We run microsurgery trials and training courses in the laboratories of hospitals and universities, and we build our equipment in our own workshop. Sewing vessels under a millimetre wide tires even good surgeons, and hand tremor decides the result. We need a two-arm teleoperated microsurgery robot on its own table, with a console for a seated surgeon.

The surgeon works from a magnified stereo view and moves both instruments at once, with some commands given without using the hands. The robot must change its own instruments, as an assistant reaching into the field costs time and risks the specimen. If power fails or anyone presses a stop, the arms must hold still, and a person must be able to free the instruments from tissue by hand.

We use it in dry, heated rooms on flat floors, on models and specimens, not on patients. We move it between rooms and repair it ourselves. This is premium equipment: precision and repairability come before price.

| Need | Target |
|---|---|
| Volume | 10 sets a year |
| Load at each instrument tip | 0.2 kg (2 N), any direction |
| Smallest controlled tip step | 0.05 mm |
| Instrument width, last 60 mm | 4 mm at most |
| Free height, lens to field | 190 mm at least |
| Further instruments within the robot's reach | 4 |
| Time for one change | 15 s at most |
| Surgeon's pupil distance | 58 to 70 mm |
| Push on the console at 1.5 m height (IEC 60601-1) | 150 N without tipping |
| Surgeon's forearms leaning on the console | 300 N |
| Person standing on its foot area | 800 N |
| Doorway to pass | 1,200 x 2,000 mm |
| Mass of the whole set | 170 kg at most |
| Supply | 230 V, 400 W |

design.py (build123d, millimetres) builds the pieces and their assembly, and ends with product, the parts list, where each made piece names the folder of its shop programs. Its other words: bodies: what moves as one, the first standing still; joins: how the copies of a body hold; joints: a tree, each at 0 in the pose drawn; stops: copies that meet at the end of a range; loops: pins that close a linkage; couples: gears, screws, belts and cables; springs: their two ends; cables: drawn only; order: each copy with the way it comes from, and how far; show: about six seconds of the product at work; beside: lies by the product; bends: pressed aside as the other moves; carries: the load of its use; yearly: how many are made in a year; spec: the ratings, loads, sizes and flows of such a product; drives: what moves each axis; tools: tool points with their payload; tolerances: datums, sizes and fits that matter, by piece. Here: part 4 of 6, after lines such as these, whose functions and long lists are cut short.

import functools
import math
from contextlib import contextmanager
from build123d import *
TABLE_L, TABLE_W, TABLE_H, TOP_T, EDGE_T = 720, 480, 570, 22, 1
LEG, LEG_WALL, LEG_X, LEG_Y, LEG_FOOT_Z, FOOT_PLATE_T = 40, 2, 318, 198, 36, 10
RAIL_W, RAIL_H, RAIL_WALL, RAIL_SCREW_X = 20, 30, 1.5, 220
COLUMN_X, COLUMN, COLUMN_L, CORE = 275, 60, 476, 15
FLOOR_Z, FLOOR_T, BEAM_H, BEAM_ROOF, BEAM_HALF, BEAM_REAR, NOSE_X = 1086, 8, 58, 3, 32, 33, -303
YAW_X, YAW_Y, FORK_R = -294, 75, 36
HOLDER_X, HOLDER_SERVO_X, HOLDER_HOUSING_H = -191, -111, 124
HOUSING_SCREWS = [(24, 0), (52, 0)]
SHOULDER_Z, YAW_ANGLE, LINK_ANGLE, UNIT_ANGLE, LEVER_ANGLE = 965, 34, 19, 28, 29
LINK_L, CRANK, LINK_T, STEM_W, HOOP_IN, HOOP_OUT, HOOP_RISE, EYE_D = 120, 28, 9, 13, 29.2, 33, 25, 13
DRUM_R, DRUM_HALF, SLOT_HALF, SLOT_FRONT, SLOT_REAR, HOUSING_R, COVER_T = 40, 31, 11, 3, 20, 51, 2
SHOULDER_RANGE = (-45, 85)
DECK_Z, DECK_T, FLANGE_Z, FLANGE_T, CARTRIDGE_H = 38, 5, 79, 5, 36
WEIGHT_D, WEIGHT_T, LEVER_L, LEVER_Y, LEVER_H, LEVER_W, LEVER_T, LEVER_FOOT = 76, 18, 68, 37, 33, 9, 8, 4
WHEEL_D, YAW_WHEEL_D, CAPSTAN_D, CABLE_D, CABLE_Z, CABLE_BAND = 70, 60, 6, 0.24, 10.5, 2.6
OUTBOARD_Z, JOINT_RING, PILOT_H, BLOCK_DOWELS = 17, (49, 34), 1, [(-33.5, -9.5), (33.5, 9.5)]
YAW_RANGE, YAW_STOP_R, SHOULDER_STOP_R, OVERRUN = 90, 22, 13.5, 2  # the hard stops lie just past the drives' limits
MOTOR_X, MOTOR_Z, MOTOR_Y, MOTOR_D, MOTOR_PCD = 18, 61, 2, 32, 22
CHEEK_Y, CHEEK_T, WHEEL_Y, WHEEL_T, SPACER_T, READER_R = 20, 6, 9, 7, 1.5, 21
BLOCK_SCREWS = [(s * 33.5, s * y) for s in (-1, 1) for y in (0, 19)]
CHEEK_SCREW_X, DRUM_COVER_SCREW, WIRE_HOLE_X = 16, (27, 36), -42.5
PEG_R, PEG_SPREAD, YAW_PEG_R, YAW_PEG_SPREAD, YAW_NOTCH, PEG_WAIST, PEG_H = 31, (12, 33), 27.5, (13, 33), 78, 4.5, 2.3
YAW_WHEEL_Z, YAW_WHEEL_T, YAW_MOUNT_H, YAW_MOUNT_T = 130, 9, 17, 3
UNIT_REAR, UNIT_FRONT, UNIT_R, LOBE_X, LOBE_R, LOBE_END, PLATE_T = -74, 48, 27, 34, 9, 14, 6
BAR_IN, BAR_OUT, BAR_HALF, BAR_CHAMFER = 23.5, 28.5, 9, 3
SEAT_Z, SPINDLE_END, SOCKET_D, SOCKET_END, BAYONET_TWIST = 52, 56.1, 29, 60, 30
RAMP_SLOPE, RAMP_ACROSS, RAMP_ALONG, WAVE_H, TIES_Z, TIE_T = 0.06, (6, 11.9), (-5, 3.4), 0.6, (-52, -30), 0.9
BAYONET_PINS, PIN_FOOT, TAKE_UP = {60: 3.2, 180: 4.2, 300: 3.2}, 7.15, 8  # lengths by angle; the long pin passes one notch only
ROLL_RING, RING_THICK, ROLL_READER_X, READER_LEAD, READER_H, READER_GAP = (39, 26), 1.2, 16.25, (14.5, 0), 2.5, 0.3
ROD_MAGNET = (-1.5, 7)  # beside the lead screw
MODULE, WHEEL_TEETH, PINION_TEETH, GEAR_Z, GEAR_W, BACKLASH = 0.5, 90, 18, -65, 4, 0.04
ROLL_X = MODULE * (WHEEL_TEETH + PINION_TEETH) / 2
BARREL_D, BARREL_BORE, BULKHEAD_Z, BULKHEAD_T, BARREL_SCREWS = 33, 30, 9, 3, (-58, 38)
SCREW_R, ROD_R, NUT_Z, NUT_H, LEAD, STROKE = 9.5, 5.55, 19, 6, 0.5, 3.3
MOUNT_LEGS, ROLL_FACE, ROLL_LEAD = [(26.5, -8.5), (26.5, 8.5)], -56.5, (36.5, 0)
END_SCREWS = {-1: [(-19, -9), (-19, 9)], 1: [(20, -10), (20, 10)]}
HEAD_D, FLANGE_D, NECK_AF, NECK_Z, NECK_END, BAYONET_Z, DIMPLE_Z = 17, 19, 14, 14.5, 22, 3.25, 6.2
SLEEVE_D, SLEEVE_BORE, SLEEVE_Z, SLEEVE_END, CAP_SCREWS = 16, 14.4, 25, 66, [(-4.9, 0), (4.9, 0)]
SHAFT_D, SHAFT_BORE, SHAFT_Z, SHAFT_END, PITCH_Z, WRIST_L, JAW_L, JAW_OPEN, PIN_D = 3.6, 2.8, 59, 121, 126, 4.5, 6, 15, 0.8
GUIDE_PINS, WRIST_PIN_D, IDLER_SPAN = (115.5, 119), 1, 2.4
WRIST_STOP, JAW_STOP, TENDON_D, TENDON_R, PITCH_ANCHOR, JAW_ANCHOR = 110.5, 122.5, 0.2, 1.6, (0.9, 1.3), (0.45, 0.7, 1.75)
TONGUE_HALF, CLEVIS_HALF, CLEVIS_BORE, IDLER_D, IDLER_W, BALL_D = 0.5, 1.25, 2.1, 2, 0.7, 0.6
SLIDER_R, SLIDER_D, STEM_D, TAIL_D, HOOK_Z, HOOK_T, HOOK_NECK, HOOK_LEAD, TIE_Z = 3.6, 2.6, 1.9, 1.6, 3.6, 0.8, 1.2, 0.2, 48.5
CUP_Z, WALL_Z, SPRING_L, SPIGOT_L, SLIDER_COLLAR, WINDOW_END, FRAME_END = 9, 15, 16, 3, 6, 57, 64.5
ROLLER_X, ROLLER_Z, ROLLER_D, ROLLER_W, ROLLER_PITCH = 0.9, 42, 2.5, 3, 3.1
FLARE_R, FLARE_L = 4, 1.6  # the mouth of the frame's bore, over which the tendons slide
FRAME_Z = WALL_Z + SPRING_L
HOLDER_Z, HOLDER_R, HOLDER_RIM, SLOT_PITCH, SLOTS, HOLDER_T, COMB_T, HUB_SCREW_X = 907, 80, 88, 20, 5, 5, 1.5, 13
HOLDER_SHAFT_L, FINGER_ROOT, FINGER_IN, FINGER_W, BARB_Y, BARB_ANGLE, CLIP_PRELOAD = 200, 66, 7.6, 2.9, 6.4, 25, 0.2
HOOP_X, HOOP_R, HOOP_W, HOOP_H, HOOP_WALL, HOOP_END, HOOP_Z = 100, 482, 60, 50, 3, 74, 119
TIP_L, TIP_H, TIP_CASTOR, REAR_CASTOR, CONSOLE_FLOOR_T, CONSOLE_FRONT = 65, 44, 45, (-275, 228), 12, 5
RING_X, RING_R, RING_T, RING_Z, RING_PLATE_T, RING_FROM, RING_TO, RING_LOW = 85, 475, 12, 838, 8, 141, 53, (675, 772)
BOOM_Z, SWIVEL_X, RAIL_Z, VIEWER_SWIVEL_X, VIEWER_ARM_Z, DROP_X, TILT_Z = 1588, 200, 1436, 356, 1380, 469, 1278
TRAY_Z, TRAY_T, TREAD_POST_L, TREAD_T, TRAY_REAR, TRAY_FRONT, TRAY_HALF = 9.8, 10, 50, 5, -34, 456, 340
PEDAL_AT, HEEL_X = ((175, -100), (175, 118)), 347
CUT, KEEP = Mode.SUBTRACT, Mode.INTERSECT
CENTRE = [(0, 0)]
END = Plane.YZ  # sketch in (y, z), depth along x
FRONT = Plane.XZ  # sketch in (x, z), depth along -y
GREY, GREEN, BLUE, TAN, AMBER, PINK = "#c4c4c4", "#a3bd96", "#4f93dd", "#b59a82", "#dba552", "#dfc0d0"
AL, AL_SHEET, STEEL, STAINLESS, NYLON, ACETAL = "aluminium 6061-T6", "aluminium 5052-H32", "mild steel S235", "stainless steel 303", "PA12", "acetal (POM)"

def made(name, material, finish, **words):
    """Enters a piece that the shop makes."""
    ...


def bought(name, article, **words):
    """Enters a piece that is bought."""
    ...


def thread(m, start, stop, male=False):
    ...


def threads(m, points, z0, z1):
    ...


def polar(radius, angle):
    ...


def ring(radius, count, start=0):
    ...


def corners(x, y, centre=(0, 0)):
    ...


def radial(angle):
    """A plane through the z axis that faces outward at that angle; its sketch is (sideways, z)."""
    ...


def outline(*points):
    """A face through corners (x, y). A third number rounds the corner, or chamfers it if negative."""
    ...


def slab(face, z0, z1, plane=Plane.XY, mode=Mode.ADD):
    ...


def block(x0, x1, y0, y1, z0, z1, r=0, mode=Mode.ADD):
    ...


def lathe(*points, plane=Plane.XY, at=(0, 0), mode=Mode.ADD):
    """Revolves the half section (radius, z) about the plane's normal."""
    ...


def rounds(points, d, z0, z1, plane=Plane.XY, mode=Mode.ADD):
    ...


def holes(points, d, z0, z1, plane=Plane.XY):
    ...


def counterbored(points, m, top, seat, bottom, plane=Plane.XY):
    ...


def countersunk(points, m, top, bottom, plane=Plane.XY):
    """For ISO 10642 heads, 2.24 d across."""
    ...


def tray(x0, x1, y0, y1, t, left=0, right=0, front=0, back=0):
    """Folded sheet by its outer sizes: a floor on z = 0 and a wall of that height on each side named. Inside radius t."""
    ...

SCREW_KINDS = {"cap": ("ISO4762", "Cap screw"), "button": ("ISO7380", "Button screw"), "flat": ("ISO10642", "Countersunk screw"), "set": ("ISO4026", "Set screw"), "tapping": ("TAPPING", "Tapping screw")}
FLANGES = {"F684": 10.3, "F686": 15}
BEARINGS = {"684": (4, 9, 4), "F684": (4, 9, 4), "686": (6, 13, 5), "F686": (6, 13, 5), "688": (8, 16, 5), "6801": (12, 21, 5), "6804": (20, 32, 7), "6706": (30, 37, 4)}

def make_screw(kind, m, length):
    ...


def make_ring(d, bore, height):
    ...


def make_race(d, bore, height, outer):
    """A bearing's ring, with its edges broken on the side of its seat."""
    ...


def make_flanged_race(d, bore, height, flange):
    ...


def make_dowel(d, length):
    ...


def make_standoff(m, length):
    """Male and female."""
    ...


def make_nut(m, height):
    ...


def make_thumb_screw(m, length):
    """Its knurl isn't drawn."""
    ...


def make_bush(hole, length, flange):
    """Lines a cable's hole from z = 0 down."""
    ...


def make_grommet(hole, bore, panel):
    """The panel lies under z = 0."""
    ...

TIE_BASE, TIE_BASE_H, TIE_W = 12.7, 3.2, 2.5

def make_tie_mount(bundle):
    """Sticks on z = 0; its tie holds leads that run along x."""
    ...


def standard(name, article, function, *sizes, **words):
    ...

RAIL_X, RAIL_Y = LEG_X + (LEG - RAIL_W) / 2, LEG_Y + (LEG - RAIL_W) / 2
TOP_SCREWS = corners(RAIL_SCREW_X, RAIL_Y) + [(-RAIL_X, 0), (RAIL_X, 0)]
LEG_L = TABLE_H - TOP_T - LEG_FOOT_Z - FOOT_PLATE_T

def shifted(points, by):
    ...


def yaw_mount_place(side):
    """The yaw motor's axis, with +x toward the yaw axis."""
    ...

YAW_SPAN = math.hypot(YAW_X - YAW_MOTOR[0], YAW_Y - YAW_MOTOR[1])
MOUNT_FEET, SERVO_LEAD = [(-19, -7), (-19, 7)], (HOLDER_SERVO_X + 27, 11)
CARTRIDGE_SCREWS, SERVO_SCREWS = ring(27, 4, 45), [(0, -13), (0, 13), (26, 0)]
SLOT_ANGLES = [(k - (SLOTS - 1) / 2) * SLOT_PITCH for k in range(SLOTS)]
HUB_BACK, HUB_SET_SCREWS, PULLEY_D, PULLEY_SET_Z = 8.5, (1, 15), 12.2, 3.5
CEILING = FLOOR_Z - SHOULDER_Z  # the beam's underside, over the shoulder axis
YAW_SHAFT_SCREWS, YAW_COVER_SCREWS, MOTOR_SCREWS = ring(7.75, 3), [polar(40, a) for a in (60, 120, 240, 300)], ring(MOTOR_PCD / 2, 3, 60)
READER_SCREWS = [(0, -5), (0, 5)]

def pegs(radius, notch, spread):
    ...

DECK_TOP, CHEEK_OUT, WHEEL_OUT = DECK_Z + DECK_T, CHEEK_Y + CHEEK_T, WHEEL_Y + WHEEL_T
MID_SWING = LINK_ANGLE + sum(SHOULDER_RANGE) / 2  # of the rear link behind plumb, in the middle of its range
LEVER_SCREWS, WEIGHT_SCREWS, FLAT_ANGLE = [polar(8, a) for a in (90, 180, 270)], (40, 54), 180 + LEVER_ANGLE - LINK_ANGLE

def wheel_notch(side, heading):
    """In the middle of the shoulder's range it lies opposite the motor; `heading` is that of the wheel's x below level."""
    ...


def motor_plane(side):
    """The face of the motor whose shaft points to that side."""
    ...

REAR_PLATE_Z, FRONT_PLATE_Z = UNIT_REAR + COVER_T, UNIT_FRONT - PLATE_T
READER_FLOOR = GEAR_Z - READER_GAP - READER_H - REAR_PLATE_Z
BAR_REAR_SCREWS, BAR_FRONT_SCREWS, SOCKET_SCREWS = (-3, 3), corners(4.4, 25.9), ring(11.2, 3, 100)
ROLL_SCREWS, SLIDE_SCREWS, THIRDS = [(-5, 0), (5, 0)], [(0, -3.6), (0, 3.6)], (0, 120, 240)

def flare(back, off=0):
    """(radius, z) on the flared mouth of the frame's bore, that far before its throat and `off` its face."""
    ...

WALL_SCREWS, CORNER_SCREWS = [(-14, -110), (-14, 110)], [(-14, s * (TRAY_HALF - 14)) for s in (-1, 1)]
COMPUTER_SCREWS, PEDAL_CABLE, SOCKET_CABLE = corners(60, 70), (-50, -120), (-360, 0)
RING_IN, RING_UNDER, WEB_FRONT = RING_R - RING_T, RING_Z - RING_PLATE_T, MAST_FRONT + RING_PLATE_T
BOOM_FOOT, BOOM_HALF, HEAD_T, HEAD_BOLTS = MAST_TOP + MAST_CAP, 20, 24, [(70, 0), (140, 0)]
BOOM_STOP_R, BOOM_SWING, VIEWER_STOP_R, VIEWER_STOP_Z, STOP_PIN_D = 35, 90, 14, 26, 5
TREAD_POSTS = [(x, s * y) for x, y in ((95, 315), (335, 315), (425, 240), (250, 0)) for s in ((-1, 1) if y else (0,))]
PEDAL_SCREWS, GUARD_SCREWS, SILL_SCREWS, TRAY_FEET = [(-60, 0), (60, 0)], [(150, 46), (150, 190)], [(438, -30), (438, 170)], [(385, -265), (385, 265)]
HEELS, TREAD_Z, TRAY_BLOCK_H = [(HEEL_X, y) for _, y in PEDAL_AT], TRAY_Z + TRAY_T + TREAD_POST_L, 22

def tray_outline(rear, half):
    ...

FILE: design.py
@made("Pedal tray", STEEL, PINK + " paint")
def make_pedal_tray():
    """Of steel, and low and far ahead of the mast: the console then bears 150 N at 1.5 m without tipping back."""
    with BuildPart() as plate:
        slab(tray_outline(TRAY_REAR, TRAY_HALF), 0, TRAY_T)
        holes(TREAD_POSTS, 4, 0, TRAY_T)
        holes(WALL_SCREWS + CORNER_SCREWS, 5, 0, TRAY_T)
        holes(TRAY_FEET, 36.15, 0, TRAY_T)
    return plate.part


@made("Tread plate", AL_SHEET, PINK + " paint")
def make_tread_plate():
    with BuildPart() as plate:
        slab(tray_outline(50, TRAY_HALF - 6), 0, TREAD_T)
        countersunk(TREAD_POSTS, 4, TREAD_T, 0)
        holes([p for at in PEDAL_AT for p in shifted(PEDAL_SCREWS, at)] + GUARD_SCREWS + SILL_SCREWS, 4.5, 0, TREAD_T)
        holes(HEELS, 3.4, 0, TREAD_T)
        holes(PEDAL_AT, 8, 0, TREAD_T)
    return plate.part


TRAY_WALL_T, TRAY_WALL_H, TRAY_CABLE = 2.5, HOOP_Z - TRAY_Z - TRAY_T, (25.5, PEDAL_CABLE[1])

@made("Tray wall", AL_SHEET, PINK + " paint")
def make_tray_wall():
    """A channel: x is the height over the tray, and its flanges point back under the console's floor."""
    with BuildPart() as wall:
        tray(0, TRAY_WALL_H, -TRAY_HALF, TRAY_HALF, TRAY_WALL_T, left=34, right=34)
        holes([(y, CONSOLE_FRONT - x) for x, y in WALL_SCREWS + CORNER_SCREWS], 5.5, 0, TRAY_WALL_H, END)
        holes([TRAY_CABLE], 12, 0, TRAY_WALL_T)
    return wall.part


@made("Tray block", AL, PINK + " paint")
def make_tray_block():
    """Spreads a corner screw's load over the wall's flange."""
    with BuildPart() as part:
        block(-14, 12, -13, 13, 0, TRAY_BLOCK_H, 2)
        counterbored(CENTRE, 5, TRAY_BLOCK_H, TRAY_BLOCK_H - 5.5, 0)
    return part.part


PEDAL = "rocker foot switch 190 x 110, two changeover contacts, 24 V 1 A, spring-centred"


@bought("Pedal base", PEDAL, material="ABS", finish=PINK + " plastic", grams=180, threads=threads(4, PEDAL_SCREWS, 0, 7))
def make_pedal_base():
    with BuildPart() as base:
        block(-80, 80, -48, 48, 0, 8, 8)
        rounds([(0, 13)], 12, -40, 40, FRONT)
        holes(PEDAL_SCREWS, 4, 0, 7)
    return base.part


@bought("Pedal treadle", PEDAL, material="ABS", finish=PINK + " plastic", grams=160)
def make_pedal_treadle():
    with BuildPart() as treadle:
        block(-95, 95, -55, 55, 16, 26, 12)
        for s in (-1, 1):
            block(-95, 95, s * 50, s * 55, 9, 16)
        block(-95, 95, -55, 55, 0, 26, 12, KEEP)
        holes([(0, 13)], 12, -40.5, 40.5, FRONT)
    return treadle.part


@made("Toe guard", NYLON, PINK + " plastic")
def make_toe_guard():
    (x, y0), (_, y1) = GUARD_SCREWS
    with BuildPart() as guard:
        slab(outline((x + 30, y0 - 9, 4), (x + 30, y0 + 9, 4), (72, y0 + 9, 12), (72, y1 - 9, 12), (x + 30, y1 - 9, 4), (x + 30, y1 + 9, 4), (56, y1 + 9, 30), (56, y0 - 9, 30)), 0, 42)
        holes(GUARD_SCREWS, 3.3, 0, 14)
    return guard.part


@made("Heel disc", ACETAL, PINK + " plastic")
def make_heel_disc():
    with BuildPart() as disc:
        lathe((0, 0), (54, 0), (54, 9, -1.5), (12, 9), (12, 8), (0, 8))
        holes(CENTRE, 3, 0, 9)
    return disc.part


@made("Front sill", NYLON, PINK + " plastic")
def make_front_sill():
    with BuildPart() as sill:
        block(424, 453, -55, 225, 0, 14, 5)
        block(427, 450, -15, 155, 0, 11, 3, CUT)
        rounds([(438, 205)], 22, 14, 28)
        holes(SILL_SCREWS, 3.3, 0, 12.5)
    return sill.part


@bought("Ball castor", "ball castor 22, press-in 36, steel ball, 130 kg", material="steel", finish="zinc steel", grams=150)
def make_ball_castor():
    """Rolls with the console, and bears the feet on the tray."""
    with BuildPart() as castor:
        lathe((0, 19.7), (18, 19.7, 4), (18, 0), (22.5, 0), (22.5, -2.8), (15, -2.8), (11.5, -4.4), (0, -4.4))
        with Locations((0, 0, 11.1 - TRAY_Z)):
            Sphere(11.1)
    return castor.part


STOOL, STOOL_LEG, STOOL_TURN = "operator's stool on five castors, with gas lift and release ring", 226, 15


@bought("Stool frame", STOOL, material="aluminium", finish="#c8c8c8 paint", grams=3200)
def make_stool_frame():
    with BuildPart() as frame:
        lathe((0, 85), (30, 85, 6), (30, 140, 4), (27, 140), (27, 436), (0, 436))
        for k in range(5):
            foot = Vector(*polar(STOOL_LEG, 72 * k), 78)
            lathe((0, 0), (16, 0), (16, STOOL_LEG + 18, 12), (0, STOOL_LEG + 18), plane=Plane(origin=(0, 0, 112), z_dir=foot - Vector(0, 0, 112)))
            rounds([(foot.X, foot.Y)], 20, 62, foot.Z)
        with Locations((0, 0, 392)):
            Torus(159, 5)
        for angle in (30, 150, 270):
            slab(outline((20, 426), (159, 389), (159, 395), (20, 432)), -4, 4, Plane.XZ.rotated((0, 0, angle)))
    return frame.part


@bought("Stool seat", STOOL, material="foam", finish="#666666 plastic", grams=1800)
def make_stool_seat():
    with BuildPart() as seat_pad:
        lathe((0, 436), (186, 436, 28), (186, 496, 30), (0, 500))
    return seat_pad.part


@bought("Stool castor", STOOL, material="PA6", finish="#606060 plastic", grams=90)
def make_stool_castor():
    with BuildPart() as castor:
        rounds([(0, 25)], 50, -10, 10, FRONT)
        slab(outline((-24, 20), (24, 20), (22, 52, 6), (10, 62), (-10, 62), (-22, 52, 6)), -19, 19, FRONT)
    return castor.part


# ---------------------------------------------------------------- putting it together

COPIES, BODIES, STEPS = {}, {"frame": []}, [[]]
JOINS, JOINTS, LOOPS, COUPLES, STOPS, DRIVES, SPRINGS, BENDS, TOOLS, CABLES = ([] for _ in range(10))
X, Y, Z = (1, 0, 0), (0, 1, 0), (0, 0, 1)
BACK_X, BACK_Y, DOWN = (-1, 0, 0), (0, -1, 0), (0, 0, -1)
FLIP = Rot(180, 0, 0)


def point(place, *at):
    return [round(v, 4) for v in (place * Pos(*at)).position]


def toward(place, way):
    return [round(v, 6) + 0 for v in ((place * Pos(*way)).position - place.position).normalized()]


def facing(at, z_dir, x_dir=None):
    return Plane(origin=at, x_dir=x_dir, z_dir=z_dir).location


def spots(place, points, z, up=True):
    return [place * Pos(x, y, z) * (Pos() if up else FLIP) for x, y in points]


def enter(piece, place, on):
    COPIES.setdefault(piece, []).append(place)
    name = f"{piece}-{len(COPIES[piece])}"
    BODIES.setdefault(on, []).append(name)
    return name


def step(names, way, travel, **how):
    STEPS[-1].append({"put": names, **(how if "in_place" in how or "path" in how else {"from": way, "travel": travel, **how})} if STEPS[-1] else {"put": names})


def aside(*moves):
    """The last step comes in by these straight moves, counted from its place outward."""
    STEPS[-1][-1] = {"put": STEPS[-1][-1]["put"], "path": list(moves)}


def put(piece, *places, on="frame", way=Z, travel=30, **joins):
    """Copies of a piece on a body, each coming from `way` in its own coordinates; press=copy and the like join them."""
    names, ways = [enter(piece, place, on) for place in places], {}
    for name, place in zip(names, places):
        ways.setdefault(tuple(toward(place, way)), []).append(name)
        JOINS.extend([name, other, kind] for kind, others in joins.items() for other in ([others] if isinstance(others, str) else others))
    for direction, batch in ways.items():
        step(batch, list(direction), travel)
    return names[0] if len(names) == 1 else names


def unit(place, *parts, way=Z, travel=30):
    """The parts (piece, body) of one bought unit, in one step."""
    names = [enter(piece, place, on) for piece, on in parts]
    step(names, toward(place, way), travel)
    return names


def wound(piece, place, on="frame"):
    name = enter(piece, place, on)
    step([name], None, None, in_place="wound")
    return name


@contextmanager
def group(name, way, travel, **how):
    """What is built aside first, then brought in from `way`."""
    STEPS.append([])
    yield
    steps = STEPS.pop()
    STEPS[-1].append({"group": name, "steps": steps})
    STEPS[-1].append({"put": ["@" + name], **(how if "path" in how else {"from": list(way), "travel": travel, **how})})


def screws(kind, m, length, places, on="frame", travel=None, lock=False):
    norm, title = SCREW_KINDS[kind]
    size = f"{'' if kind == 'tapping' else 'M'}{m:g}x{length:g}"
    return put(standard(f"{title} {size}" + ", thread lock" * lock, f"{norm} {size}", make_screw, kind, m, length), *places, on=on, travel=travel or length + 1)


def dowels(d, length, places, on="frame", way=Z, **joins):
    return put(standard(f"Pin {d:g}x{length:g}", f"ISO2338 {d:g}x{length:g}", make_dowel, d, length), *places, on=on, way=way, travel=length + 2, **joins)


def standoffs(m, length, places):
    words = dict(material="brass", finish="nickel", grams=round(0.02 * m * m * length, 1), threads=[thread(m, (0, 0, 0), (0, 0, -m - 2), True), thread(m, (0, 0, length), (0, 0, length - 2.2 * m))])
    return put(standard(f"Standoff M{m}x{length:g}", f"brass pillar M{m} x {length:g}, male and female", make_standoff, m, length, **words), *places, travel=20)


def stop_pin(length, place, on, into, d=STOP_PIN_D, way=Z):
    words = dict(material="hardened steel, 60 HRC", finish="ground steel", grams=round(0.0061 * d * d * length, 1))
    return put(standard(f"Stop pin {d}x{length}", f"hardened dowel pin {d} m6 x {length}, steel, ISO 8734", make_dowel, d, length, **words), place, on=on, way=way, travel=length + 2, press=into)


def nuts(m, places, on="frame"):
    return put(standard(f"Nut M{m}", f"ISO4032 M{m}", make_nut, m, {4: 3.2, 6: 5.2}[m]), *places, on=on, travel=12)


def thumb_screw(m, length, place, on="frame"):
    words = dict(material=STAINLESS, finish="stainless steel", grams=round(0.09 * m**3, 1), threads=[thread(m, (0, 0, 0), (0, 0, -length), True)])
    return put(standard(f"Thumb screw M{m}x{length}", f"knurled thumb screw M{m} x {length}, low, head {4 * m} x {m - 0.5}", make_thumb_screw, m, length, **words), place, on=on, travel=length + 1)


def bush(hole, length, place, into, on="frame", flange=1):
    name = standard(f"Cable bush {hole:g}x{length:g}", f"nylon cable bush for a {hole:g} mm hole, cut to {length:g}" + ", flanged" * bool(flange), make_bush, hole, length, flange, material="PA6", finish="white plastic", grams=round(0.0026 * hole * (length + 2 * flange), 2))
    return put(name, place, on=on, travel=length + 1, glue=into)


def grommet(hole, bore, panel, place):
    put(standard(f"Grommet {hole:g}", f"rubber grommet for a {hole:g} mm hole, {hole:g} x {bore:g}, {panel:g} mm panel", make_grommet, hole, bore, panel, material="rubber", finish="black rubber", grams=round(0.0034 * hole**2, 1), flexible=True), place, travel=8)


def tie_mount(bundle, place, onto, on="frame"):
    name = standard(f"Tie mount {bundle:g}", f"self-adhesive tie mount {TIE_BASE:g} x {TIE_BASE:g}, with a {TIE_W:g} mm cable tie closed to {bundle:g}", make_tie_mount, bundle, material="PA6", finish=GREY + " plastic", grams=0.5)
    put(name, place, on=on, travel=10, glue=onto)


# The tie mounts of the console's leads, in its frame and in the order in which the leads pass them
STOP_BUNDLE, RING_TIES, WEB_TIES = 3.6, ((70, 766), (92, 766), (116, 756)), ((310, 750), (110, 750))
VIEWER_BUNDLE = 5.2
ARM_TIE, RAIL_TIE, BOOM_TIE = facing((430, 11, VIEWER_ARM_Z + 10), Y, BACK_X), facing((292, 8, RAIL_Z), DOWN, BACK_X), facing((100, BOOM_HALF, 1558), Y, BACK_X)


def ring_ties(s):
    return [Pos(RING_X, 0) * Rot(0, 0, s * angle) * facing((RING_IN - 0.04, 0, z), BACK_X, (0, s, 0)) for angle, z in RING_TIES]


def web_ties(s):
    return [facing((WEB_FRONT, s * y, z), X, (0, -s, 0)) for y, z in WEB_TIES]


def bearing(size, place, inner, outer, way=Z, travel=12):
    bore, outside, width = BEARINGS[size]
    race = bore + 0.32 * (outside - bore)
    special = {"6706": ("ball bearing 6706, 30 x 37 x 4", 4, 4), "F684": ("flanged ball bearing F684ZZ, 4 x 9 x 4, flange 10.3 x 1", 0.3, 0.8), "F686": ("flanged ball bearing F686ZZ, 6 x 13 x 5, flange 15 x 1", 0.9, 2.1)}.get(size)
    article, *words = (special[0], *(dict(material="stainless steel", finish="steel", grams=grams) for grams in special[1:])) if special else (f"BEARING {size}", {}, {})
    shape = (make_flanged_race, outside, race + 0.1, width, FLANGES[size]) if size in FLANGES else (make_race, outside, race + 0.1, width, True)
    rings = [standard(f"Bearing {size} inner ring", article, make_race, race, bore, width, False, **words[0]), standard(f"Bearing {size} outer ring", article, *shape, **words[1])]
    return unit(place, (rings[0], inner), (rings[1], outer), way=way, travel=travel)


def join(kind, first, *others):
    JOINS.extend([first, other, kind] for other in others)


def joint(name, on, place, axis=Z, kind="hinge", **words):
    """The joint has the name of the body that it moves."""
    JOINTS.append({"name": name, "type": kind, "on": on, "moves": name, "at": point(place, 0, 0, 0), "axis": toward(place, axis), **words})


def drive(name, motor, rated, peak, speed, **words):
    DRIVES.append({"joint": name, "by": motor[:2], "rated": rated, "peak": peak, "speed": speed, **words})


def route(*through):
    """(body, place, points in that place's coordinates ...), from one end to the other."""
    return [(on, Vector(*point(place, *at))) for on, place, *points in through for at in points]


def headings(way):
    legs = [Vector()] + [(b - a) / (b - a).length ** 2 for (_, a), (_, b) in zip(way, way[1:])] + [Vector()]
    return [(before + after).normalized() for before, after in zip(legs, legs[1:])]


def lane(way, across, up):
    """One strand of a loom, beside its middle line."""
    side, strand = Vector(0.1, 1, 0.2), []
    for (on, at), ahead in zip(way, headings(way)):
        side = (side - ahead * side.dot(ahead)).normalized()
        strand.append((on, at + side * across + ahead.cross(side) * up))
    return strand


def tie(way, k, radius):
    """A wire tie round a loom, at its k-th point."""
    (on, at), ahead = way[k], headings(way)[k]
    return route((on, facing(at, ahead), *[(*polar(radius, angle), 0) for angle in range(0, 360, 35)]))


def tied(bundle, place, on="frame"):
    """The way through one of the console's tie mounts."""
    return route((on, CONSOLE * place, *[(s * TIE_BASE / 2, 0, TIE_BASE_H + bundle / 2) for s in (-1, 0, 1)]))


def taut(way, ease=25):
    """Long legs run straight between their bends."""
    points = way[:1]
    for (on, a), (to, b) in zip(way, way[1:]):
        along = (b - a).normalized() * ease
        points += [(on, a + along), (to, b - along), (to, b)] if (b - a).length > 3 * ease else [(to, b)]
    return points


def cable(d, finish, way):
    way = taut(way)
    CABLES.append({"d": d, "finish": finish, "through": [[on, [round(v, 3) for v in at], [round(v, 4) for v in ahead]] for (on, at), ahead in zip(way, headings(way))]})


def table():
    under = TABLE_H - TOP_T
    legs = {}
    with group("table frame", Z, 100):
        for x, y in corners(LEG_X, LEG_Y):
            if x > 0:
                rail = put("Long rail", facing((LEG / 2 - LEG_X, math.copysign(RAIL_Y, y), under - RAIL_H / 2), X, Y), way=Y, travel=40, weld=legs[-x, y])
            elif y > 0:
                rail = put("Short rail", facing((-RAIL_X, LEG / 2 - LEG_Y, under - RAIL_H / 2), Y, BACK_X), way=Y, travel=40, weld=legs[x, -y])
            legs[x, y] = put("Table leg", Pos(x, y, under - LEG_L), way=(1, 0, 0) if x > 0 else Y, travel=50, **({"weld": rail} if legs else {}))
        put("Short rail", facing((RAIL_X, LEG / 2 - LEG_Y, under - RAIL_H / 2), Y, BACK_X), way=Y, travel=40, weld=[legs[LEG_X, -LEG_Y], legs[LEG_X, LEG_Y]])
        for (x, y), leg in legs.items():
            put("Leg plate", Pos(x, y, LEG_FOOT_Z), way=DOWN, weld=leg)
        put("Table foot", *spots(Pos(), legs, LEG_FOOT_Z), way=DOWN, travel=35)
    top = put("Table top", Pos(0, 0, under))
    join("glue", wound("Edge band", Pos(0, 0, under)), top)
    screws("tapping", 4.2, 16, spots(Pos(), TOP_SCREWS, under - RAIL_WALL, False), travel=50)
    return top


def instrument(name, place, on, sliders, wrist, jaw, grip):
    """One instrument, with the bodies of its three sliders, its wrist link and its two jaws."""
    thirds, roller_ys, idler_y = ring(SLIDER_R, 3), (0, ROLLER_PITCH, -ROLLER_PITCH), (TONGUE_HALF + CLEVIS_HALF) / 2
    head, stems = put("Instrument head", place, on=on), []
    for angle in BAYONET_PINS:
        put("Key pin" if angle == 180 else "Bayonet pin", place * radial(angle).location * Pos(0, BAYONET_Z, PIN_FOOT), on=on, travel=6, press=head)
    for (x, y), body in zip(thirds, sliders):
        stems.append(put("Slider", place * Pos(x, y), on=body, travel=32))
        spring = put("Slider spring", place * Pos(x, y, WALL_Z), on=on, travel=36)
        put("Slider collar", place * Pos(x, y, FRAME_Z), on=body, travel=20, glue=stems[-1])
        SPRINGS.append({"copy": spring, "from": [on, point(place, x, y, WALL_Z)], "to": [body, point(place, x, y, FRAME_Z)], "window": True})
    with group(name + " frame", toward(place, Z), 20):
        frame = put("Inner frame", place, on=on, glue=head)
        # every pin and tendon way of the instrument has a film of medical PFPE grease
        for y in roller_ys:
            put("Tendon pulley", place * facing((ROLLER_X, y, ROLLER_Z), Y, X), on=on, way=X, travel=10)
        dowels(1.5, 14, [place * facing((ROLLER_X, -7, ROLLER_Z), Y)], on)
    for (x, y), body in zip(thirds, sliders):
        put("Tendon sleeve", place * facing((x + math.copysign(TAIL_D / 2, x), y, TIE_Z), (x, 0, 0)), on=body, travel=8)
    put("Instrument sleeve", place * Pos(0, 0, SLEEVE_Z), on=on, travel=42)
    pitch, pivot = place * Pos(0, 0, PITCH_Z), place * Pos(0, 0, PITCH_Z + WRIST_L)
    blades = [pivot * Rot(0, 0, turn) * Rot(-JAW_OPEN, 0, 0) for turn in (0, 180)]
    with group(name + " tip", toward(place, Z), 12):
        shaft = put("Instrument shaft", place, on=on, glue=frame)
        clevis = put("Clevis", pitch, on=on, travel=12, weld=shaft)
        dowels(PIN_D, SHAFT_D, [place * facing((0, -SHAFT_D / 2, z), Y) for z in GUIDE_PINS], on, weld=shaft)
        put("Wrist idler", *[pitch * facing((0, y, -IDLER_SPAN), Y, X) for y in (-idler_y, idler_y)], on=on, way=X, travel=4)
        put(standard("Idler spacer", "stainless tube 1.5 x 1.05, cut to 1", make_ring, 1.5, 1.05, 1, material="stainless steel 304", finish="stainless steel", grams=0.007), pitch * facing((0, -TONGUE_HALF, -IDLER_SPAN), Y, X), on=on, way=X, travel=4)
        put("Wrist pin", pitch * facing((0, -SHAFT_D / 2, -IDLER_SPAN), Y), on=on, travel=5, weld=clevis)
        with group(name + " wrist link", toward(place, Z), 5):
            link = put("Wrist link", pitch, on=wrist)
            put("Tendon ball", pitch * facing((PITCH_ANCHOR[0], 0, PITCH_ANCHOR[1]), X, Y), on=wrist, way=X, travel=3, crimp=link)
        put("Wrist idler", *[pitch * facing((0, y, 0), Y, X) for y in (-idler_y, idler_y)], on=on, way=X, travel=4)
        put("Wrist pin", pitch * facing((0, -SHAFT_D / 2, 0), Y), on=on, travel=5, weld=clevis)
        jaws = []
        for blade, body in zip(blades, (jaw, grip)):
            with group(body + " blade", toward(blade, Y), 5):
                jaws.append(put("Jaw", blade, on=body))
                put("Tendon ball", blade * facing(JAW_ANCHOR, Y, X), on=body, way=X, travel=3, crimp=jaws[-1])
        dowels(PIN_D, 3, [pivot * facing((-1.5, 0, 0), X)], wrist, weld=link)
        put("Nose cap", place, on=on, way=DOWN, travel=14)
    screws("cap", 1.6, 4, spots(place, CAP_SCREWS, SLEEVE_END), on)
    # Each tendon is one loop of 0.2 mm tungsten cable, 7 x 19, that breaks at 80 N: from its slider straight to the tip, and
    # back round a pulley. The jaws' strands cross between the two rows of idlers, and so stay on them as the wrist bends.
    for k, ((x, y), body, roller_y) in enumerate(zip(thirds, sliders, roller_ys)):
        near, groove, tread = math.copysign(1, x), (ROLLER_D + TENDON_D) / 2, (IDLER_D + TENDON_D) / 2
        for s in (-1, 1):
            back = [(ROLLER_X + u, roller_y, ROLLER_Z + w) for a in range(0, -181, -45) for u, w in [polar(groove, a if near > 0 else -180 - a)]] if s < 0 else []
            lane_x, lane_y = ((-0.9, 0), (0.55, 0.72), (0.77, 0.5))[k]
            tied = [(x + near * out, y, TIE_Z) for out in (TAIL_D / 2 + 1.6, 0, -TAIL_D / 2)]
            from_x, from_y, _ = (back or tied)[-1]
            mouth = [(*polar(r, math.degrees(math.atan2(from_y, from_x))), z) for r, z in (flare(FLARE_L / 2, TENDON_D / 2), flare(0, TENDON_D / 2))]
            way = route((body, place, *tied), (on, place, *back, *mouth, *[(s * lane_x, s * lane_y, z) for z in (SHAFT_END - 12, SHAFT_END + 0.5)]))
            if k:
                hand, lane_y = 3 - 2 * k, s * (idler_y + (3 - 2 * k) * TENDON_D / 2)
                way += route((on, pitch, *[(s * u, lane_y, w - IDLER_SPAN) for a in (-20, 20, 60) for u, w in [polar(tread, a)]], *[(s * u, lane_y, w) for a in (240, 205) for u, w in [polar(tread, a)]]),
                             (wrist, pitch, (-s * tread, lane_y, 0.1), (0.28 * hand - 0.4 * s, 1.3 * s, 2.9)),
                             ((jaw, grip)[k - 1], blades[k - 1], *[(JAW_ANCHOR[0], s * hand * v, w) for a in ((0, 30) if s == hand else (0, 35, 70)) for v, w in [polar(TENDON_R, a)]], (JAW_ANCHOR[0], JAW_ANCHOR[1] + s * hand * 0.52, JAW_ANCHOR[2])))
            else:
                way += route((wrist, pitch, (-s * TENDON_R, 0, 0), (-s * TENDON_R, 0, PITCH_ANCHOR[1])))
            cable(TENDON_D, "steel", way)
    return dict(head=head, jaws=jaws, point=point(blades[0], 0, 0.1, JAW_L))


def stored_instrument(name, place, on):
    """Off the arm, the sliders' springs hold the wrist straight and the jaws open. Gives the head."""
    sliders, (wrist, jaw, grip) = [f"{name} slider {k}" for k in (1, 2, 3)], (f"{name} {part}" for part in ("wrist", "jaw", "grip"))
    head, swing = instrument(name, place, on, sliders, wrist, jaw, grip)["head"], JAW_STOP - JAW_OPEN
    joint(wrist, on, place * Pos(0, 0, PITCH_Z), Y, range=[-WRIST_STOP, WRIST_STOP])
    joint(jaw, wrist, place * Pos(0, 0, PITCH_Z + WRIST_L), X, range=[-swing, swing])
    joint(grip, jaw, place * Pos(0, 0, PITCH_Z + WRIST_L), X, range=[-2 * JAW_OPEN, swing])
    for slider, at, driven in zip(sliders, ring(SLIDER_R, 3), (wrist, jaw, grip)):
        joint(slider, on, place * Pos(*at), kind="slide", range=[-STROKE, STROKE])
        COUPLES.append({"follows": slider, "drive": driven, "ratio": math.radians(TENDON_R), "cable": True})
    return head


def arm_motor(place, on, rotor):
    """A motor with its capstan, coming from behind its face."""
    with group(rotor, toward(place, DOWN), 26):
        motor = unit(place, ("Arm motor stator", on), ("Arm motor rotor", rotor), ("Arm motor brake", on), ("Arm motor encoder", on))
        capstan = put("Capstan", place, on=rotor, travel=20)
        screws("set", 2, 3, [place * facing((4.5, 0, 5.5), X)], rotor, lock=True)
    joint(rotor, on, place)
    return motor, capstan


def cable_ends(top, on, radius, peg_r, notch, spread, band):
    """The four pegs on a wheel's face, and the cables' ends that cross to them from the rim, `band` under that face."""
    places, rim, waist = pegs(peg_r, notch, spread), radius + CABLE_D / 2, (PEG_WAIST + CABLE_D) / 2
    put("Tension peg", *spots(top, places, 0), on=on, travel=6)
    screws("button", 2.5, 6, spots(top, places, PEG_H), on, lock=True)
    near = ((rim, -16, 0.7 - band), (rim, -4.5, -1.3), (radius - 0.8, 0, -0.5), (radius - 1.7, 2.5, 0.4), (peg_r, spread[0] - math.degrees(waist / peg_r), 0.75))
    far = ((rim, -16, -0.7 - band), (rim, -3.5, -1.6), (radius - 0.5, 0, -0.6), (peg_r + waist + 0.1, 3, 0.4), (peg_r + waist + 0.1, spread[0], 0.4), (peg_r + waist, spread[1], 0.4))
    for s in (-1, 1):
        for way in (near, far):
            cable(CABLE_D, "steel", route((on, top, *[(*polar(r, notch + s * angle), z) for r, angle, z in way])))


def drive_unit(arm, u):
    body, roll, pinion_body = arm + " elbow", arm + " roll", arm + " roll motor"
    wrist_motors, rods, bars = [], [], {}
    barrel = put("Roll barrel", u, on=roll)
    for k, angle in enumerate(THIRDS, 1):
        axis, screw, slide = u * Rot(0, 0, angle) * Pos(SCREW_R, 0, BULKHEAD_Z), f"{arm} screw {k}", f"{arm} rod {k}"
        wrist_motors.append(unit(axis, ("Wrist motor case", roll), ("Wrist motor screw", screw), way=DOWN, travel=95))
        screws("cap", 1.6, 5, spots(axis, SLIDE_SCREWS, BULKHEAD_T), roll, lock=True)
        put("Rod sensor", axis * Pos(*ROD_MAGNET, BULKHEAD_T), on=roll, travel=35, glue=barrel)
        with group(slide, toward(u, Z), 26):
            carrier = put("Rod carrier", axis * Pos(0, 0, NUT_Z - BULKHEAD_Z), on=slide)
            put("Rod magnet", axis * Pos(*ROD_MAGNET, NUT_Z - BULKHEAD_Z), on=slide, way=DOWN, travel=5, glue=carrier)
            nut = put("Wrist motor nut", axis * Pos(0, 0, NUT_Z - BULKHEAD_Z), on=slide, travel=8, glue=carrier)
            rods.append(put("Push rod", u * Rot(0, 0, angle) * Pos(ROD_R, 0), on=slide, travel=8, glue=carrier))
        joint(screw, roll, axis)
        joint(slide, roll, axis, kind="slide", range=[-STROKE, STROKE])
        COUPLES.append({"follows": screw, "drive": slide, "ratio": -360 / LEAD, "between": [wrist_motors[-1][1], nut], "unit": True})
    spindle = put("Roll spindle", u, on=roll, travel=25)
    wheel = put("Roll wheel", u, on=roll, way=DOWN, travel=10)
    put("Roll encoder ring", u * Pos(0, 0, GEAR_Z), on=roll, way=DOWN, travel=10, glue=wheel)
    bush(8, 9, u * Pos(0, 0, REAR_PLATE_Z + 1 + WAVE_H) * FLIP, wheel, roll)
    screws("cap", 2, 5, [u * radial(a + 60).location * Pos(0, z, BARREL_D / 2) for z in BARREL_SCREWS for a in THIRDS], roll, lock=True)
    front = bearing("6706", u * Pos(0, 0, FRONT_PLATE_Z), roll, body, travel=16)
    put("Socket", u, on=roll, travel=12)
    screws("cap", 1.6, 5, spots(u, SOCKET_SCREWS, SOCKET_END - 1.8), roll, lock=True)
    plunger = put("Latch plunger", u * facing((HEAD_D / 2, 0, SEAT_Z + DIMPLE_Z), X), on=roll, travel=8)
    motor_face = u * Pos(ROLL_X, 0, ROLL_FACE) * FLIP
    with group(arm + " roll drive", toward(u, X), 20):
        put("Roll motor mount", u * Pos(ROLL_X, 0), on=body)
        motor = unit(motor_face, ("Roll motor stator", body), ("Roll motor rotor", pinion_body), way=DOWN, travel=12)
        screws("cap", 1.6, 5, spots(motor_face, ROLL_SCREWS, 2.5), body, lock=True)
        pinion = put("Roll pinion", u * Pos(ROLL_X, 0, GEAR_Z) * Rot(0, 0, 180 / PINION_TEETH), on=pinion_body, way=DOWN, travel=8, glue=motor[1])
    rear = bearing("6801", u * Pos(0, 0, REAR_PLATE_Z + 1 + WAVE_H), roll, body, way=DOWN, travel=8)
    with group(arm + " rear plate", toward(u, DOWN), 10):
        plate = put("Rear plate", u * Pos(0, 0, REAR_PLATE_Z), on=body)
        put("Wave washer", u * Pos(0, 0, REAR_PLATE_Z + 1), on=body, travel=8)
        bush(4.5, PLATE_T, u * Pos(*ROLL_LEAD, REAR_PLATE_Z + PLATE_T), plate, body)
        bush(3.5, 4, u * Pos(*READER_LEAD, REAR_PLATE_Z) * FLIP, plate, body, flange=0)
        put("Encoder reader", u * Pos(ROLL_READER_X, 0, REAR_PLATE_Z + READER_FLOOR) * FLIP, on=body, way=DOWN, travel=5)
        screws("flat", 2, 6, spots(u, shifted(READER_SCREWS, (ROLL_READER_X, 0)), REAR_PLATE_Z, False), body)
    screws("flat", 2, 12, spots(u, MOUNT_LEGS, REAR_PLATE_Z, False), body)
    for turn in (0, 180):
        bars[turn] = put("Side bar", u * Rot(0, 0, turn), on=body, way=Y, travel=10)
        screws("flat", 2, 10, [u * Rot(0, 0, turn) * facing((x, BAR_OUT, REAR_PLATE_Z + PLATE_T / 2), Y) for x in BAR_REAR_SCREWS], body)
    put("Front plate", u * Pos(0, 0, FRONT_PLATE_Z), on=body, travel=20)
    screws("cap", 1.6, 8, spots(u, BAR_FRONT_SCREWS, UNIT_FRONT - 1.8), body)
    for side, cover in ((-1, "Upper unit cover"), (1, "Lobed unit cover")):
        put(cover, u, on=body, way=(side, 0, 0), travel=35)
        screws("flat", 2, 6, spots(u, END_SCREWS[side], UNIT_REAR, False), body)
        screws("flat", 2, 5, [u * facing((side * UNIT_R, 0, UNIT_FRONT - PLATE_T / 2), (side, 0, 0))], body)
    join("press", front[0], spindle)
    join("press", rear[0], wheel)
    joint(roll, body, u, range=[-180, 180])
    joint(pinion_body, body, u * Pos(ROLL_X, 0))
    COUPLES.append({"follows": pinion_body, "drive": roll, "ratio": -WHEEL_TEETH / PINION_TEETH, "between": [pinion, wheel]})
    drive(roll, motor, 0.05, 0.12, 700, brake=True)
    return dict(motors=wrist_motors, bars=bars, plunger=plunger)

def robot_arm(arm, side, floor_plate):
    yaw, shoulder, elbow, crank, front = (f"{arm} {name}" for name in ("yaw", "shoulder", "elbow", "crank", "front link"))
    out, floor = -side, Pos(COLUMN_X, 0, FLOOR_Z)
    axis = Pos(COLUMN_X + YAW_X, side * YAW_Y, SHOULDER_Z)
    a = axis * Rot(0, 0, 180 + side * YAW_ANGLE)

    def across(s, angle, at=(0, 0, 0)):
        """z along the shoulder axis toward side s, x at that angle below the arm's heading."""
        return a * facing(at, (0, s, 0), (math.cos(math.radians(angle)), 0, -math.sin(math.radians(angle))))

    def reach(length, angle):
        return Vector(length * math.cos(math.radians(angle)), 0, -length * math.sin(math.radians(angle)))

    plumb = 90 + LINK_ANGLE
    rear_link, front_link = across(1, plumb), across(1, plumb, reach(CRANK, UNIT_ANGLE))
    main, idle, lever = across(out, plumb), across(-out, UNIT_ANGLE), across(out, LEVER_ANGLE - 90) * Pos(0, 0, LEVER_Y)
    u = a * facing(reach(LINK_L, plumb), reach(1, UNIT_ANGLE), reach(1, UNIT_ANGLE + 90))

    with group(arm + " cartridge", DOWN, 10):
        cartridge = put("Yaw cartridge", axis * Pos(0, 0, CEILING))
        seats = [bearing("6804", axis * Pos(0, 0, CEILING - 3), yaw, "frame")]
        put("Yaw spacer", axis * Pos(0, 0, CEILING - CARTRIDGE_H + 7), on=yaw, way=DOWN, travel=35)
        seats.append(bearing("6804", axis * Pos(0, 0, CEILING - CARTRIDGE_H), yaw, "frame", way=DOWN))
    screws("cap", 4, 12, spots(axis, CARTRIDGE_SCREWS, CEILING + FLOOR_T - 4.2))
    join("press", cartridge, *(rings[1] for rings in seats))

    with group(arm + " arm", DOWN, 60):
        bush(8, DECK_T, a * Pos(WIRE_HOLE_X, 0, DECK_Z) * FLIP, put("Deck", a * Pos(0, 0, DECK_Z), on=yaw), yaw)
        with group(arm + " motor block", Z, 30):
            motor_block = put("Motor block", a, on=yaw)
            dowels(3, 10, spots(a, BLOCK_DOWELS, FLANGE_Z - 5) + spots(a, BLOCK_DOWELS, DECK_TOP + 5, False), yaw, press=motor_block)
        screws("cap", 3, 10, spots(a, BLOCK_SCREWS, DECK_Z, False), yaw)
        with group(arm + " linkage", DOWN, 20):
            put("Shoulder shaft", lever * Pos(0, 0, -LEVER_Y), on=shoulder)

            def cheek(s):
                place = across(s, -90) * Pos(0, 0, CHEEK_Y)
                with group(f"{arm} cheek {s}", toward(main, DOWN), 60):
                    plate = put("Cheek", place, on=yaw)
                    rings = bearing("688", place * Pos(0, 0, 1), shoulder, yaw)
                    if s == out:
                        stop_pin(10, across(s, MID_SWING - 90) * Pos(SHOULDER_STOP_R, 0, WHEEL_OUT - 2), yaw, plate, 3, DOWN)
                    put("Encoder reader", place * Pos(READER_R, 0), on=yaw, way=DOWN, travel=5)
                    screws("cap", 2, 6, spots(place, shifted(READER_SCREWS, (READER_R, 0)), CHEEK_T - 2.3), yaw)
                join("press", plate, rings[1])

            def wheel(piece, place, on, notch):
                disc = put(piece, place, on=on)
                put("Encoder ring", place * Pos(0, 0, WHEEL_OUT), on=on, travel=8, glue=disc)
                cable_ends(place * Pos(0, 0, WHEEL_OUT), on, WHEEL_D / 2, PEG_R, notch, PEG_SPREAD, WHEEL_OUT - MOTOR_Y - CABLE_Z)
                return disc

            def eyes(place, on, hoop):
                """The bearings are pressed in while the hoop is empty, and an anvil fits inside it."""
                for s in (Pos(), FLIP):
                    join("press", hoop, bearing("F684", place * s * Pos(LINK_L, 0, HOOP_OUT - 4), elbow, on)[1])

            cheek(out)
            with group(arm + " rear link", toward(main, DOWN), 60):
                wheels = {out: wheel("Shoulder wheel", main, shoulder, wheel_notch(out, plumb))}
                link = put("Rear link", rear_link, on=shoulder, way=(0, 0, -out), travel=12)
                eyes(rear_link, shoulder, link)
                dowels(3, 16, [main * Pos(CRANK, 0)], shoulder, press=link)
            screws("set", 3, 4, [rear_link * radial(FLAT_ANGLE).location * Pos(0, 0, 7.5)], shoulder, lock=True)
            spacer = lambda z: put("Bearing spacer", idle * Pos(0, 0, z), on=shoulder, travel=22)
            spacer(STEM_W / 2)
            with group(arm + " elbow wheel", toward(idle, Z), 20):
                wheels[-out] = wheel("Elbow wheel", idle, crank, wheel_notch(-out, UNIT_ANGLE))
                inner = bearing("688", idle * Pos(0, 0, STEM_W / 2 + SPACER_T), shoulder, crank, way=DOWN)
                spacer(STEM_W / 2 + SPACER_T + 5)
                outer = bearing("688", idle * Pos(0, 0, CHEEK_Y - 4 - SPACER_T), shoulder, crank)
                put("Crank pin", idle * Pos(CRANK, 0), on=crank, way=DOWN, travel=10, press=wheels[-out])
            join("press", wheels[-out], inner[1], outer[1])
            spacer(CHEEK_Y + 1 - SPACER_T)
            cheek(-out)
            screws("button", 5, 8, [idle * Pos(0, 0, CHEEK_OUT)], shoulder, lock=True)
        screws("flat", 3, 10, spots(a, corners(CHEEK_SCREW_X, CHEEK_Y + CHEEK_T / 2), DECK_TOP), yaw)
        # the front link goes on its crank pin before the elbow wheel goes on the shaft
        linkage = next(s for s in STEPS[-1] if s.get("group") == arm + " linkage")["steps"]
        STEPS.append(next(s for s in linkage if s.get("group") == arm + " elbow wheel")["steps"])
        with group(front, toward(idle, DOWN), 14):
            other = put("Front link", front_link, on=front)
            eyes(front_link, front, other)
            join("press", other, bearing("684", front_link * Pos(0, 0, -4.5), crank, front, travel=14)[1])
            put(standard("Shim 4x5.5", "steel shim ring 4.1 x 5.5 x 1", make_ring, 5.5, 4.1, 1, material="steel", finish="steel", grams=0.1), front_link * Pos(0, 0, -0.5), on=crank, travel=10)
            join("press", other, bearing("684", front_link * Pos(0, 0, 0.5), crank, front)[1])
        screws("button", 2.5, 5, [idle * Pos(CRANK, 0, -4.5) * FLIP], crank, lock=True)
        STEPS.pop()

        for s in (-1, 1):
            face, name, driven = a * motor_plane(s).location, (shoulder if s == out else elbow), (shoulder if s == out else crank)
            motor, capstan = arm_motor(face, yaw, name + " motor")
            screws("cap", 3, 8, spots(face, MOTOR_SCREWS[:1], 5), yaw, lock=True)
            band = wound("Shoulder cable", a * facing((s * MOTOR_X, s * (MOTOR_Y + CABLE_Z), MOTOR_Z), (0, s, 0), (-s * MOTOR_X, 0, -MOTOR_Z)), yaw)
            with group(name + " bridge", toward(face, Z), 20):
                bridge = put("Capstan bridge", face, on=yaw)
                join("press", bridge, bearing("684", face * Pos(0, 0, OUTBOARD_Z), name + " motor", yaw, way=DOWN, travel=18)[1])
            screws("cap", 3, 25, spots(face, MOTOR_SCREWS[1:], OUTBOARD_Z + 5), yaw, lock=True)
            COUPLES.append({"follows": name + " motor", "drive": driven, "between": [capstan, wheels[s]], "belt": band})
            drive(name, motor, 0.8, 2, 90, brake=True, **({} if s == out else {"with": shoulder}))

        with group(arm + " drive unit", toward(rear_link, X), 70):
            parts = drive_unit(arm, u)
        put("Pivot screw", *[place * s * Pos(LINK_L, 0, HOOP_OUT) for place in (rear_link, front_link) for s in (Pos(), FLIP)], on=elbow, travel=10)
        coupling = put("Loom coupling", u * Pos(0, out * (BAR_OUT + 3)), on=elbow, way=(0, out, 0), travel=15)
        for z in TIES_Z:
            join("tie", wound("Wire tie", u * Rot(0, 0, 90 - 90 * out) * Pos(0, 0, z), elbow), coupling, parts["bars"][90 - 90 * out])

        put("Left drum cover", a, on=yaw, way=Y, travel=45)
        put("Right drum cover", a, on=yaw, way=BACK_Y, travel=45)
        screws("tapping", 2.2, 9.5, spots(a, corners(*DRUM_COVER_SCREW), DECK_TOP), yaw)
        spindle = put("Yaw shaft", a, on=yaw)
        stop_pin(10, a * Pos(*polar(YAW_STOP_R, -side * YAW_ANGLE), FLANGE_Z), yaw, spindle, 3)
        screws("cap", 3, 6, spots(a, BLOCK_SCREWS, FLANGE_Z + FLANGE_T - 3.2), yaw, lock=True)
        put("Yaw cover", a, on=yaw, travel=95)
        screws("button", 2.5, 6, spots(a, YAW_COVER_SCREWS, FLANGE_Z + FLANGE_T + COVER_T), yaw)

    with group(arm + " yaw wheel", Z, 15):
        disc = put("Yaw wheel", a * Pos(0, 0, YAW_WHEEL_Z), on=yaw)
        put("Encoder ring", a * Pos(0, 0, YAW_WHEEL_Z + YAW_WHEEL_T), on=yaw, travel=8, glue=disc)
        top = a * Pos(0, 0, YAW_WHEEL_Z + YAW_WHEEL_T)
        cable_ends(top, yaw, YAW_WHEEL_D / 2, YAW_PEG_R, -side * YAW_NOTCH, YAW_PEG_SPREAD, YAW_WHEEL_Z + YAW_WHEEL_T + CABLE_Z - CEILING - FLOOR_T - YAW_MOUNT_H)
        bush(11, 4, top, disc, yaw, flange=0)
    screws("cap", 2.5, 10, spots(top, YAW_SHAFT_SCREWS, 0), yaw, lock=True)
    mount = floor * Pos(0, 0, FLOOR_T) * yaw_mount_place(side)
    face, roof, reader = mount * Pos(0, 0, YAW_MOUNT_H) * FLIP, YAW_MOUNT_H - YAW_MOUNT_T, YAW_SPAN - READER_R
    join("press", floor_plate, bearing("684", mount * Pos(0, 0, -4), yaw + " motor", "frame")[1])
    with group(arm + " yaw drive", Z, 30):
        put("Yaw motor mount", mount)
        motor, capstan = arm_motor(face, "frame", yaw + " motor")
        screws("button", 3, 6, spots(face, MOTOR_SCREWS, YAW_MOUNT_T), lock=True)
        put("Encoder reader", mount * Pos(reader, 0, roof), way=DOWN, travel=5)
        screws("cap", 2, 5, spots(mount, shifted(READER_SCREWS, (reader, 0)), YAW_MOUNT_H))
    screws("cap", 3, 25, spots(mount, MOUNT_FEET, YAW_MOUNT_H))
    COUPLES.append({"follows": yaw + " motor", "drive": yaw, "between": [capstan, disc], "belt": wound("Yaw cable", mount * Pos(0, 0, YAW_MOUNT_H - CABLE_Z))})
    drive(yaw, motor, 0.68, 1.7, 90, brake=True)

    with group(arm + " counterweight", toward(lever, Z), 20):
        put("Weight lever", lever, on=shoulder)
        put("Counterweight", lever * Pos(LEVER_L, 0, LEVER_H), on=shoulder, travel=15)
        screws("cap", 3, 10, spots(lever, [(x, 0) for x in WEIGHT_SCREWS], LEVER_H - LEVER_T + 3.2, False), shoulder, lock=True)
    screws("cap", 2, 8, spots(lever, LEVER_SCREWS, LEVER_FOOT), shoulder, lock=True)

    tool, slides = u * Pos(0, 0, SEAT_Z), [f"{arm} rod {k}" for k in (1, 2, 3)]
    wrist, jaw, grip = arm + " wrist", arm + " jaw", arm + " grip"
    with group(arm + " instrument", toward(u, Z), 12, turn={"at": point(u, 0, 0, 0), "axis": toward(u, Z), "angle": -BAYONET_TWIST}):
        tip = instrument(arm, tool, arm + " roll", slides, wrist, jaw, grip)
    join("snap", tip["head"], parts["plunger"])  # a ball detent against untwisting; the bayonet's ramps carry the load
    join("press", spindle, seats[0][0], seats[1][0])

    joint(yaw, "frame", a, range=[-YAW_RANGE, YAW_RANGE])
    joint(shoulder, yaw, a, Y, range=list(SHOULDER_RANGE))
    joint(elbow, shoulder, u, Y, range=[-45, 45])
    joint(crank, yaw, a, Y)
    joint(front, crank, front_link)
    LOOPS.append({"between": [front, elbow], "at": point(u, 0, 0, CRANK), "axis": toward(u, Y)})
    joint(wrist, arm + " roll", tool * Pos(0, 0, PITCH_Z), Y, range=[-80, 80])
    joint(jaw, wrist, tool * Pos(0, 0, PITCH_Z + WRIST_L), X, range=[-80, 80 + JAW_OPEN])
    joint(grip, jaw, tool * Pos(0, 0, PITCH_Z + WRIST_L), X, range=[-2 * JAW_OPEN, 0])
    # The third rod follows jaw and grip together, and both jaws' rods follow the pitch a little, which the controller
    # allows for, as it does for the hooks' 0.03 of play at mid-stroke; each rod is coupled to one joint only
    for name, slide, motor in zip((wrist, jaw, grip), slides, parts["motors"]):
        COUPLES.append({"follows": slide, "drive": name, "ratio": math.radians(TENDON_R), "cable": True})
        drive(name, motor, 0.03, 0.04, 180, **({"with": jaw} if name == grip else {}))
    TOOLS.append({"on": tip["jaws"][0], "at": tip["point"], "payload_kg": 0.2})
    return dict(a=a, u=u, side=side, rear_link=rear_link, mount=mount, head=tip["head"])


def holder(docked):
    """docked: the head of the instrument that an arm brings."""
    axis, servo = Pos(COLUMN_X + HOLDER_X, 0, FLOOR_Z), Pos(COLUMN_X + HOLDER_SERVO_X, 0, FLOOR_Z)
    deck = Pos(COLUMN_X + HOLDER_X, 0, HOLDER_Z)
    with group("holder housing", DOWN, 10):
        housing = put("Holder housing", axis)
        rings = [bearing("688", axis * Pos(0, 0, -5), "holder", "frame")]
        put("Holder spacer", axis * Pos(0, 0, 5 - HOLDER_HOUSING_H), on="holder", way=DOWN, travel=HOLDER_HOUSING_H)
        rings.append(bearing("688", axis * Pos(0, 0, -HOLDER_HOUSING_H), "holder", "frame", way=DOWN))
    join("press", housing, rings[0][1], rings[1][1])
    screws("cap", 4, 12, spots(axis, HOUSING_SCREWS, FLOOR_T - 4.2))

    def pulley(place, on):
        name = put("Holder pulley", place * Pos(0, 0, SPACER_T), on=on, travel=20)
        screws("set", 3, 4, [place * facing((0, -8, SPACER_T + PULLEY_SET_Z), BACK_Y)], on, lock=True)
        return name

    with group("holder shaft", Z, HOLDER_SHAFT_L):
        put("Holder shaft", deck * Pos(0, 0, -4), on="holder")
        put("Bearing spacer", axis, on="holder", travel=20)
        pulleys = [pulley(axis, "holder")]
    with group("holder servo", DOWN, 20):
        motor = unit(servo, ("Holder servo case", "frame"), ("Holder servo output", "holder servo"))
        pulleys.append(pulley(servo, "holder servo"))
    screws("cap", 3, 10, spots(servo, SERVO_SCREWS, FLOOR_T - 3.2))
    COUPLES.append({"follows": "holder servo", "drive": "holder", "between": pulleys[::-1], "belt": wound("Holder belt", axis * Pos(0, 0, SPACER_T + 11))})
    collar = axis * Pos(0, 0, -HOLDER_HOUSING_H - SPACER_T)
    put("Bearing spacer", collar, on="holder", way=DOWN, travel=65)
    put("Shaft collar", collar * Pos(0, 0, -8), on="holder", way=DOWN, travel=60)
    screws("set", 3, 4, [collar * facing((0, -8, -4), BACK_Y)], "holder", lock=True)
    put("Holder hub", deck, on="holder", way=DOWN)
    screws("set", 3, 4, [deck * facing((0, -8, z), BACK_Y) for z in HUB_SET_SCREWS], "holder", lock=True)
    comb = put("Clip comb", deck, on="holder", way=X)
    put("Holder plate", deck * Pos(0, 0, COMB_T), on="holder", way=X)
    screws("cap", 3, 16, [deck * Pos(HUB_SCREW_X, 0, HOLDER_T + COMB_T + 16)], "holder")
    screws("button", 3, 10, [deck * Pos(28, 0, HOLDER_T + COMB_T)], "holder")
    joint("holder", "frame", axis, range=[-180, 180])
    joint("holder servo", "frame", servo)
    drive("holder", motor, 0.3, 0.6, 180)
    for k, angle in enumerate(SLOT_ANGLES[1:], 1):
        place = deck * Rot(0, 0, angle) * Pos(HOLDER_R, 0, HOLDER_T + COMB_T + NECK_Z) * FLIP
        with group(f"stored instrument {k}", toward(place, X), 24):
            head = stored_instrument(f"stored {k}", place, "holder")
        join("snap", head, comb)
    BENDS.append([comb, docked])


def earth_stud(place):
    put("Earth lug", place, travel=10)
    screws("cap", 4, 8, [place * Pos(0, 0, 1)])


def sheet_stud(place, thick):
    """An earth stud through a sheet whose inner face is z = 0; the lug's washer cuts through the paint."""
    screws("button", 4, 8, [place * Pos(0, 0, -thick) * FLIP])
    put("Earth lug", place, travel=8)
    nuts(4, [place * Pos(0, 0, 1)])
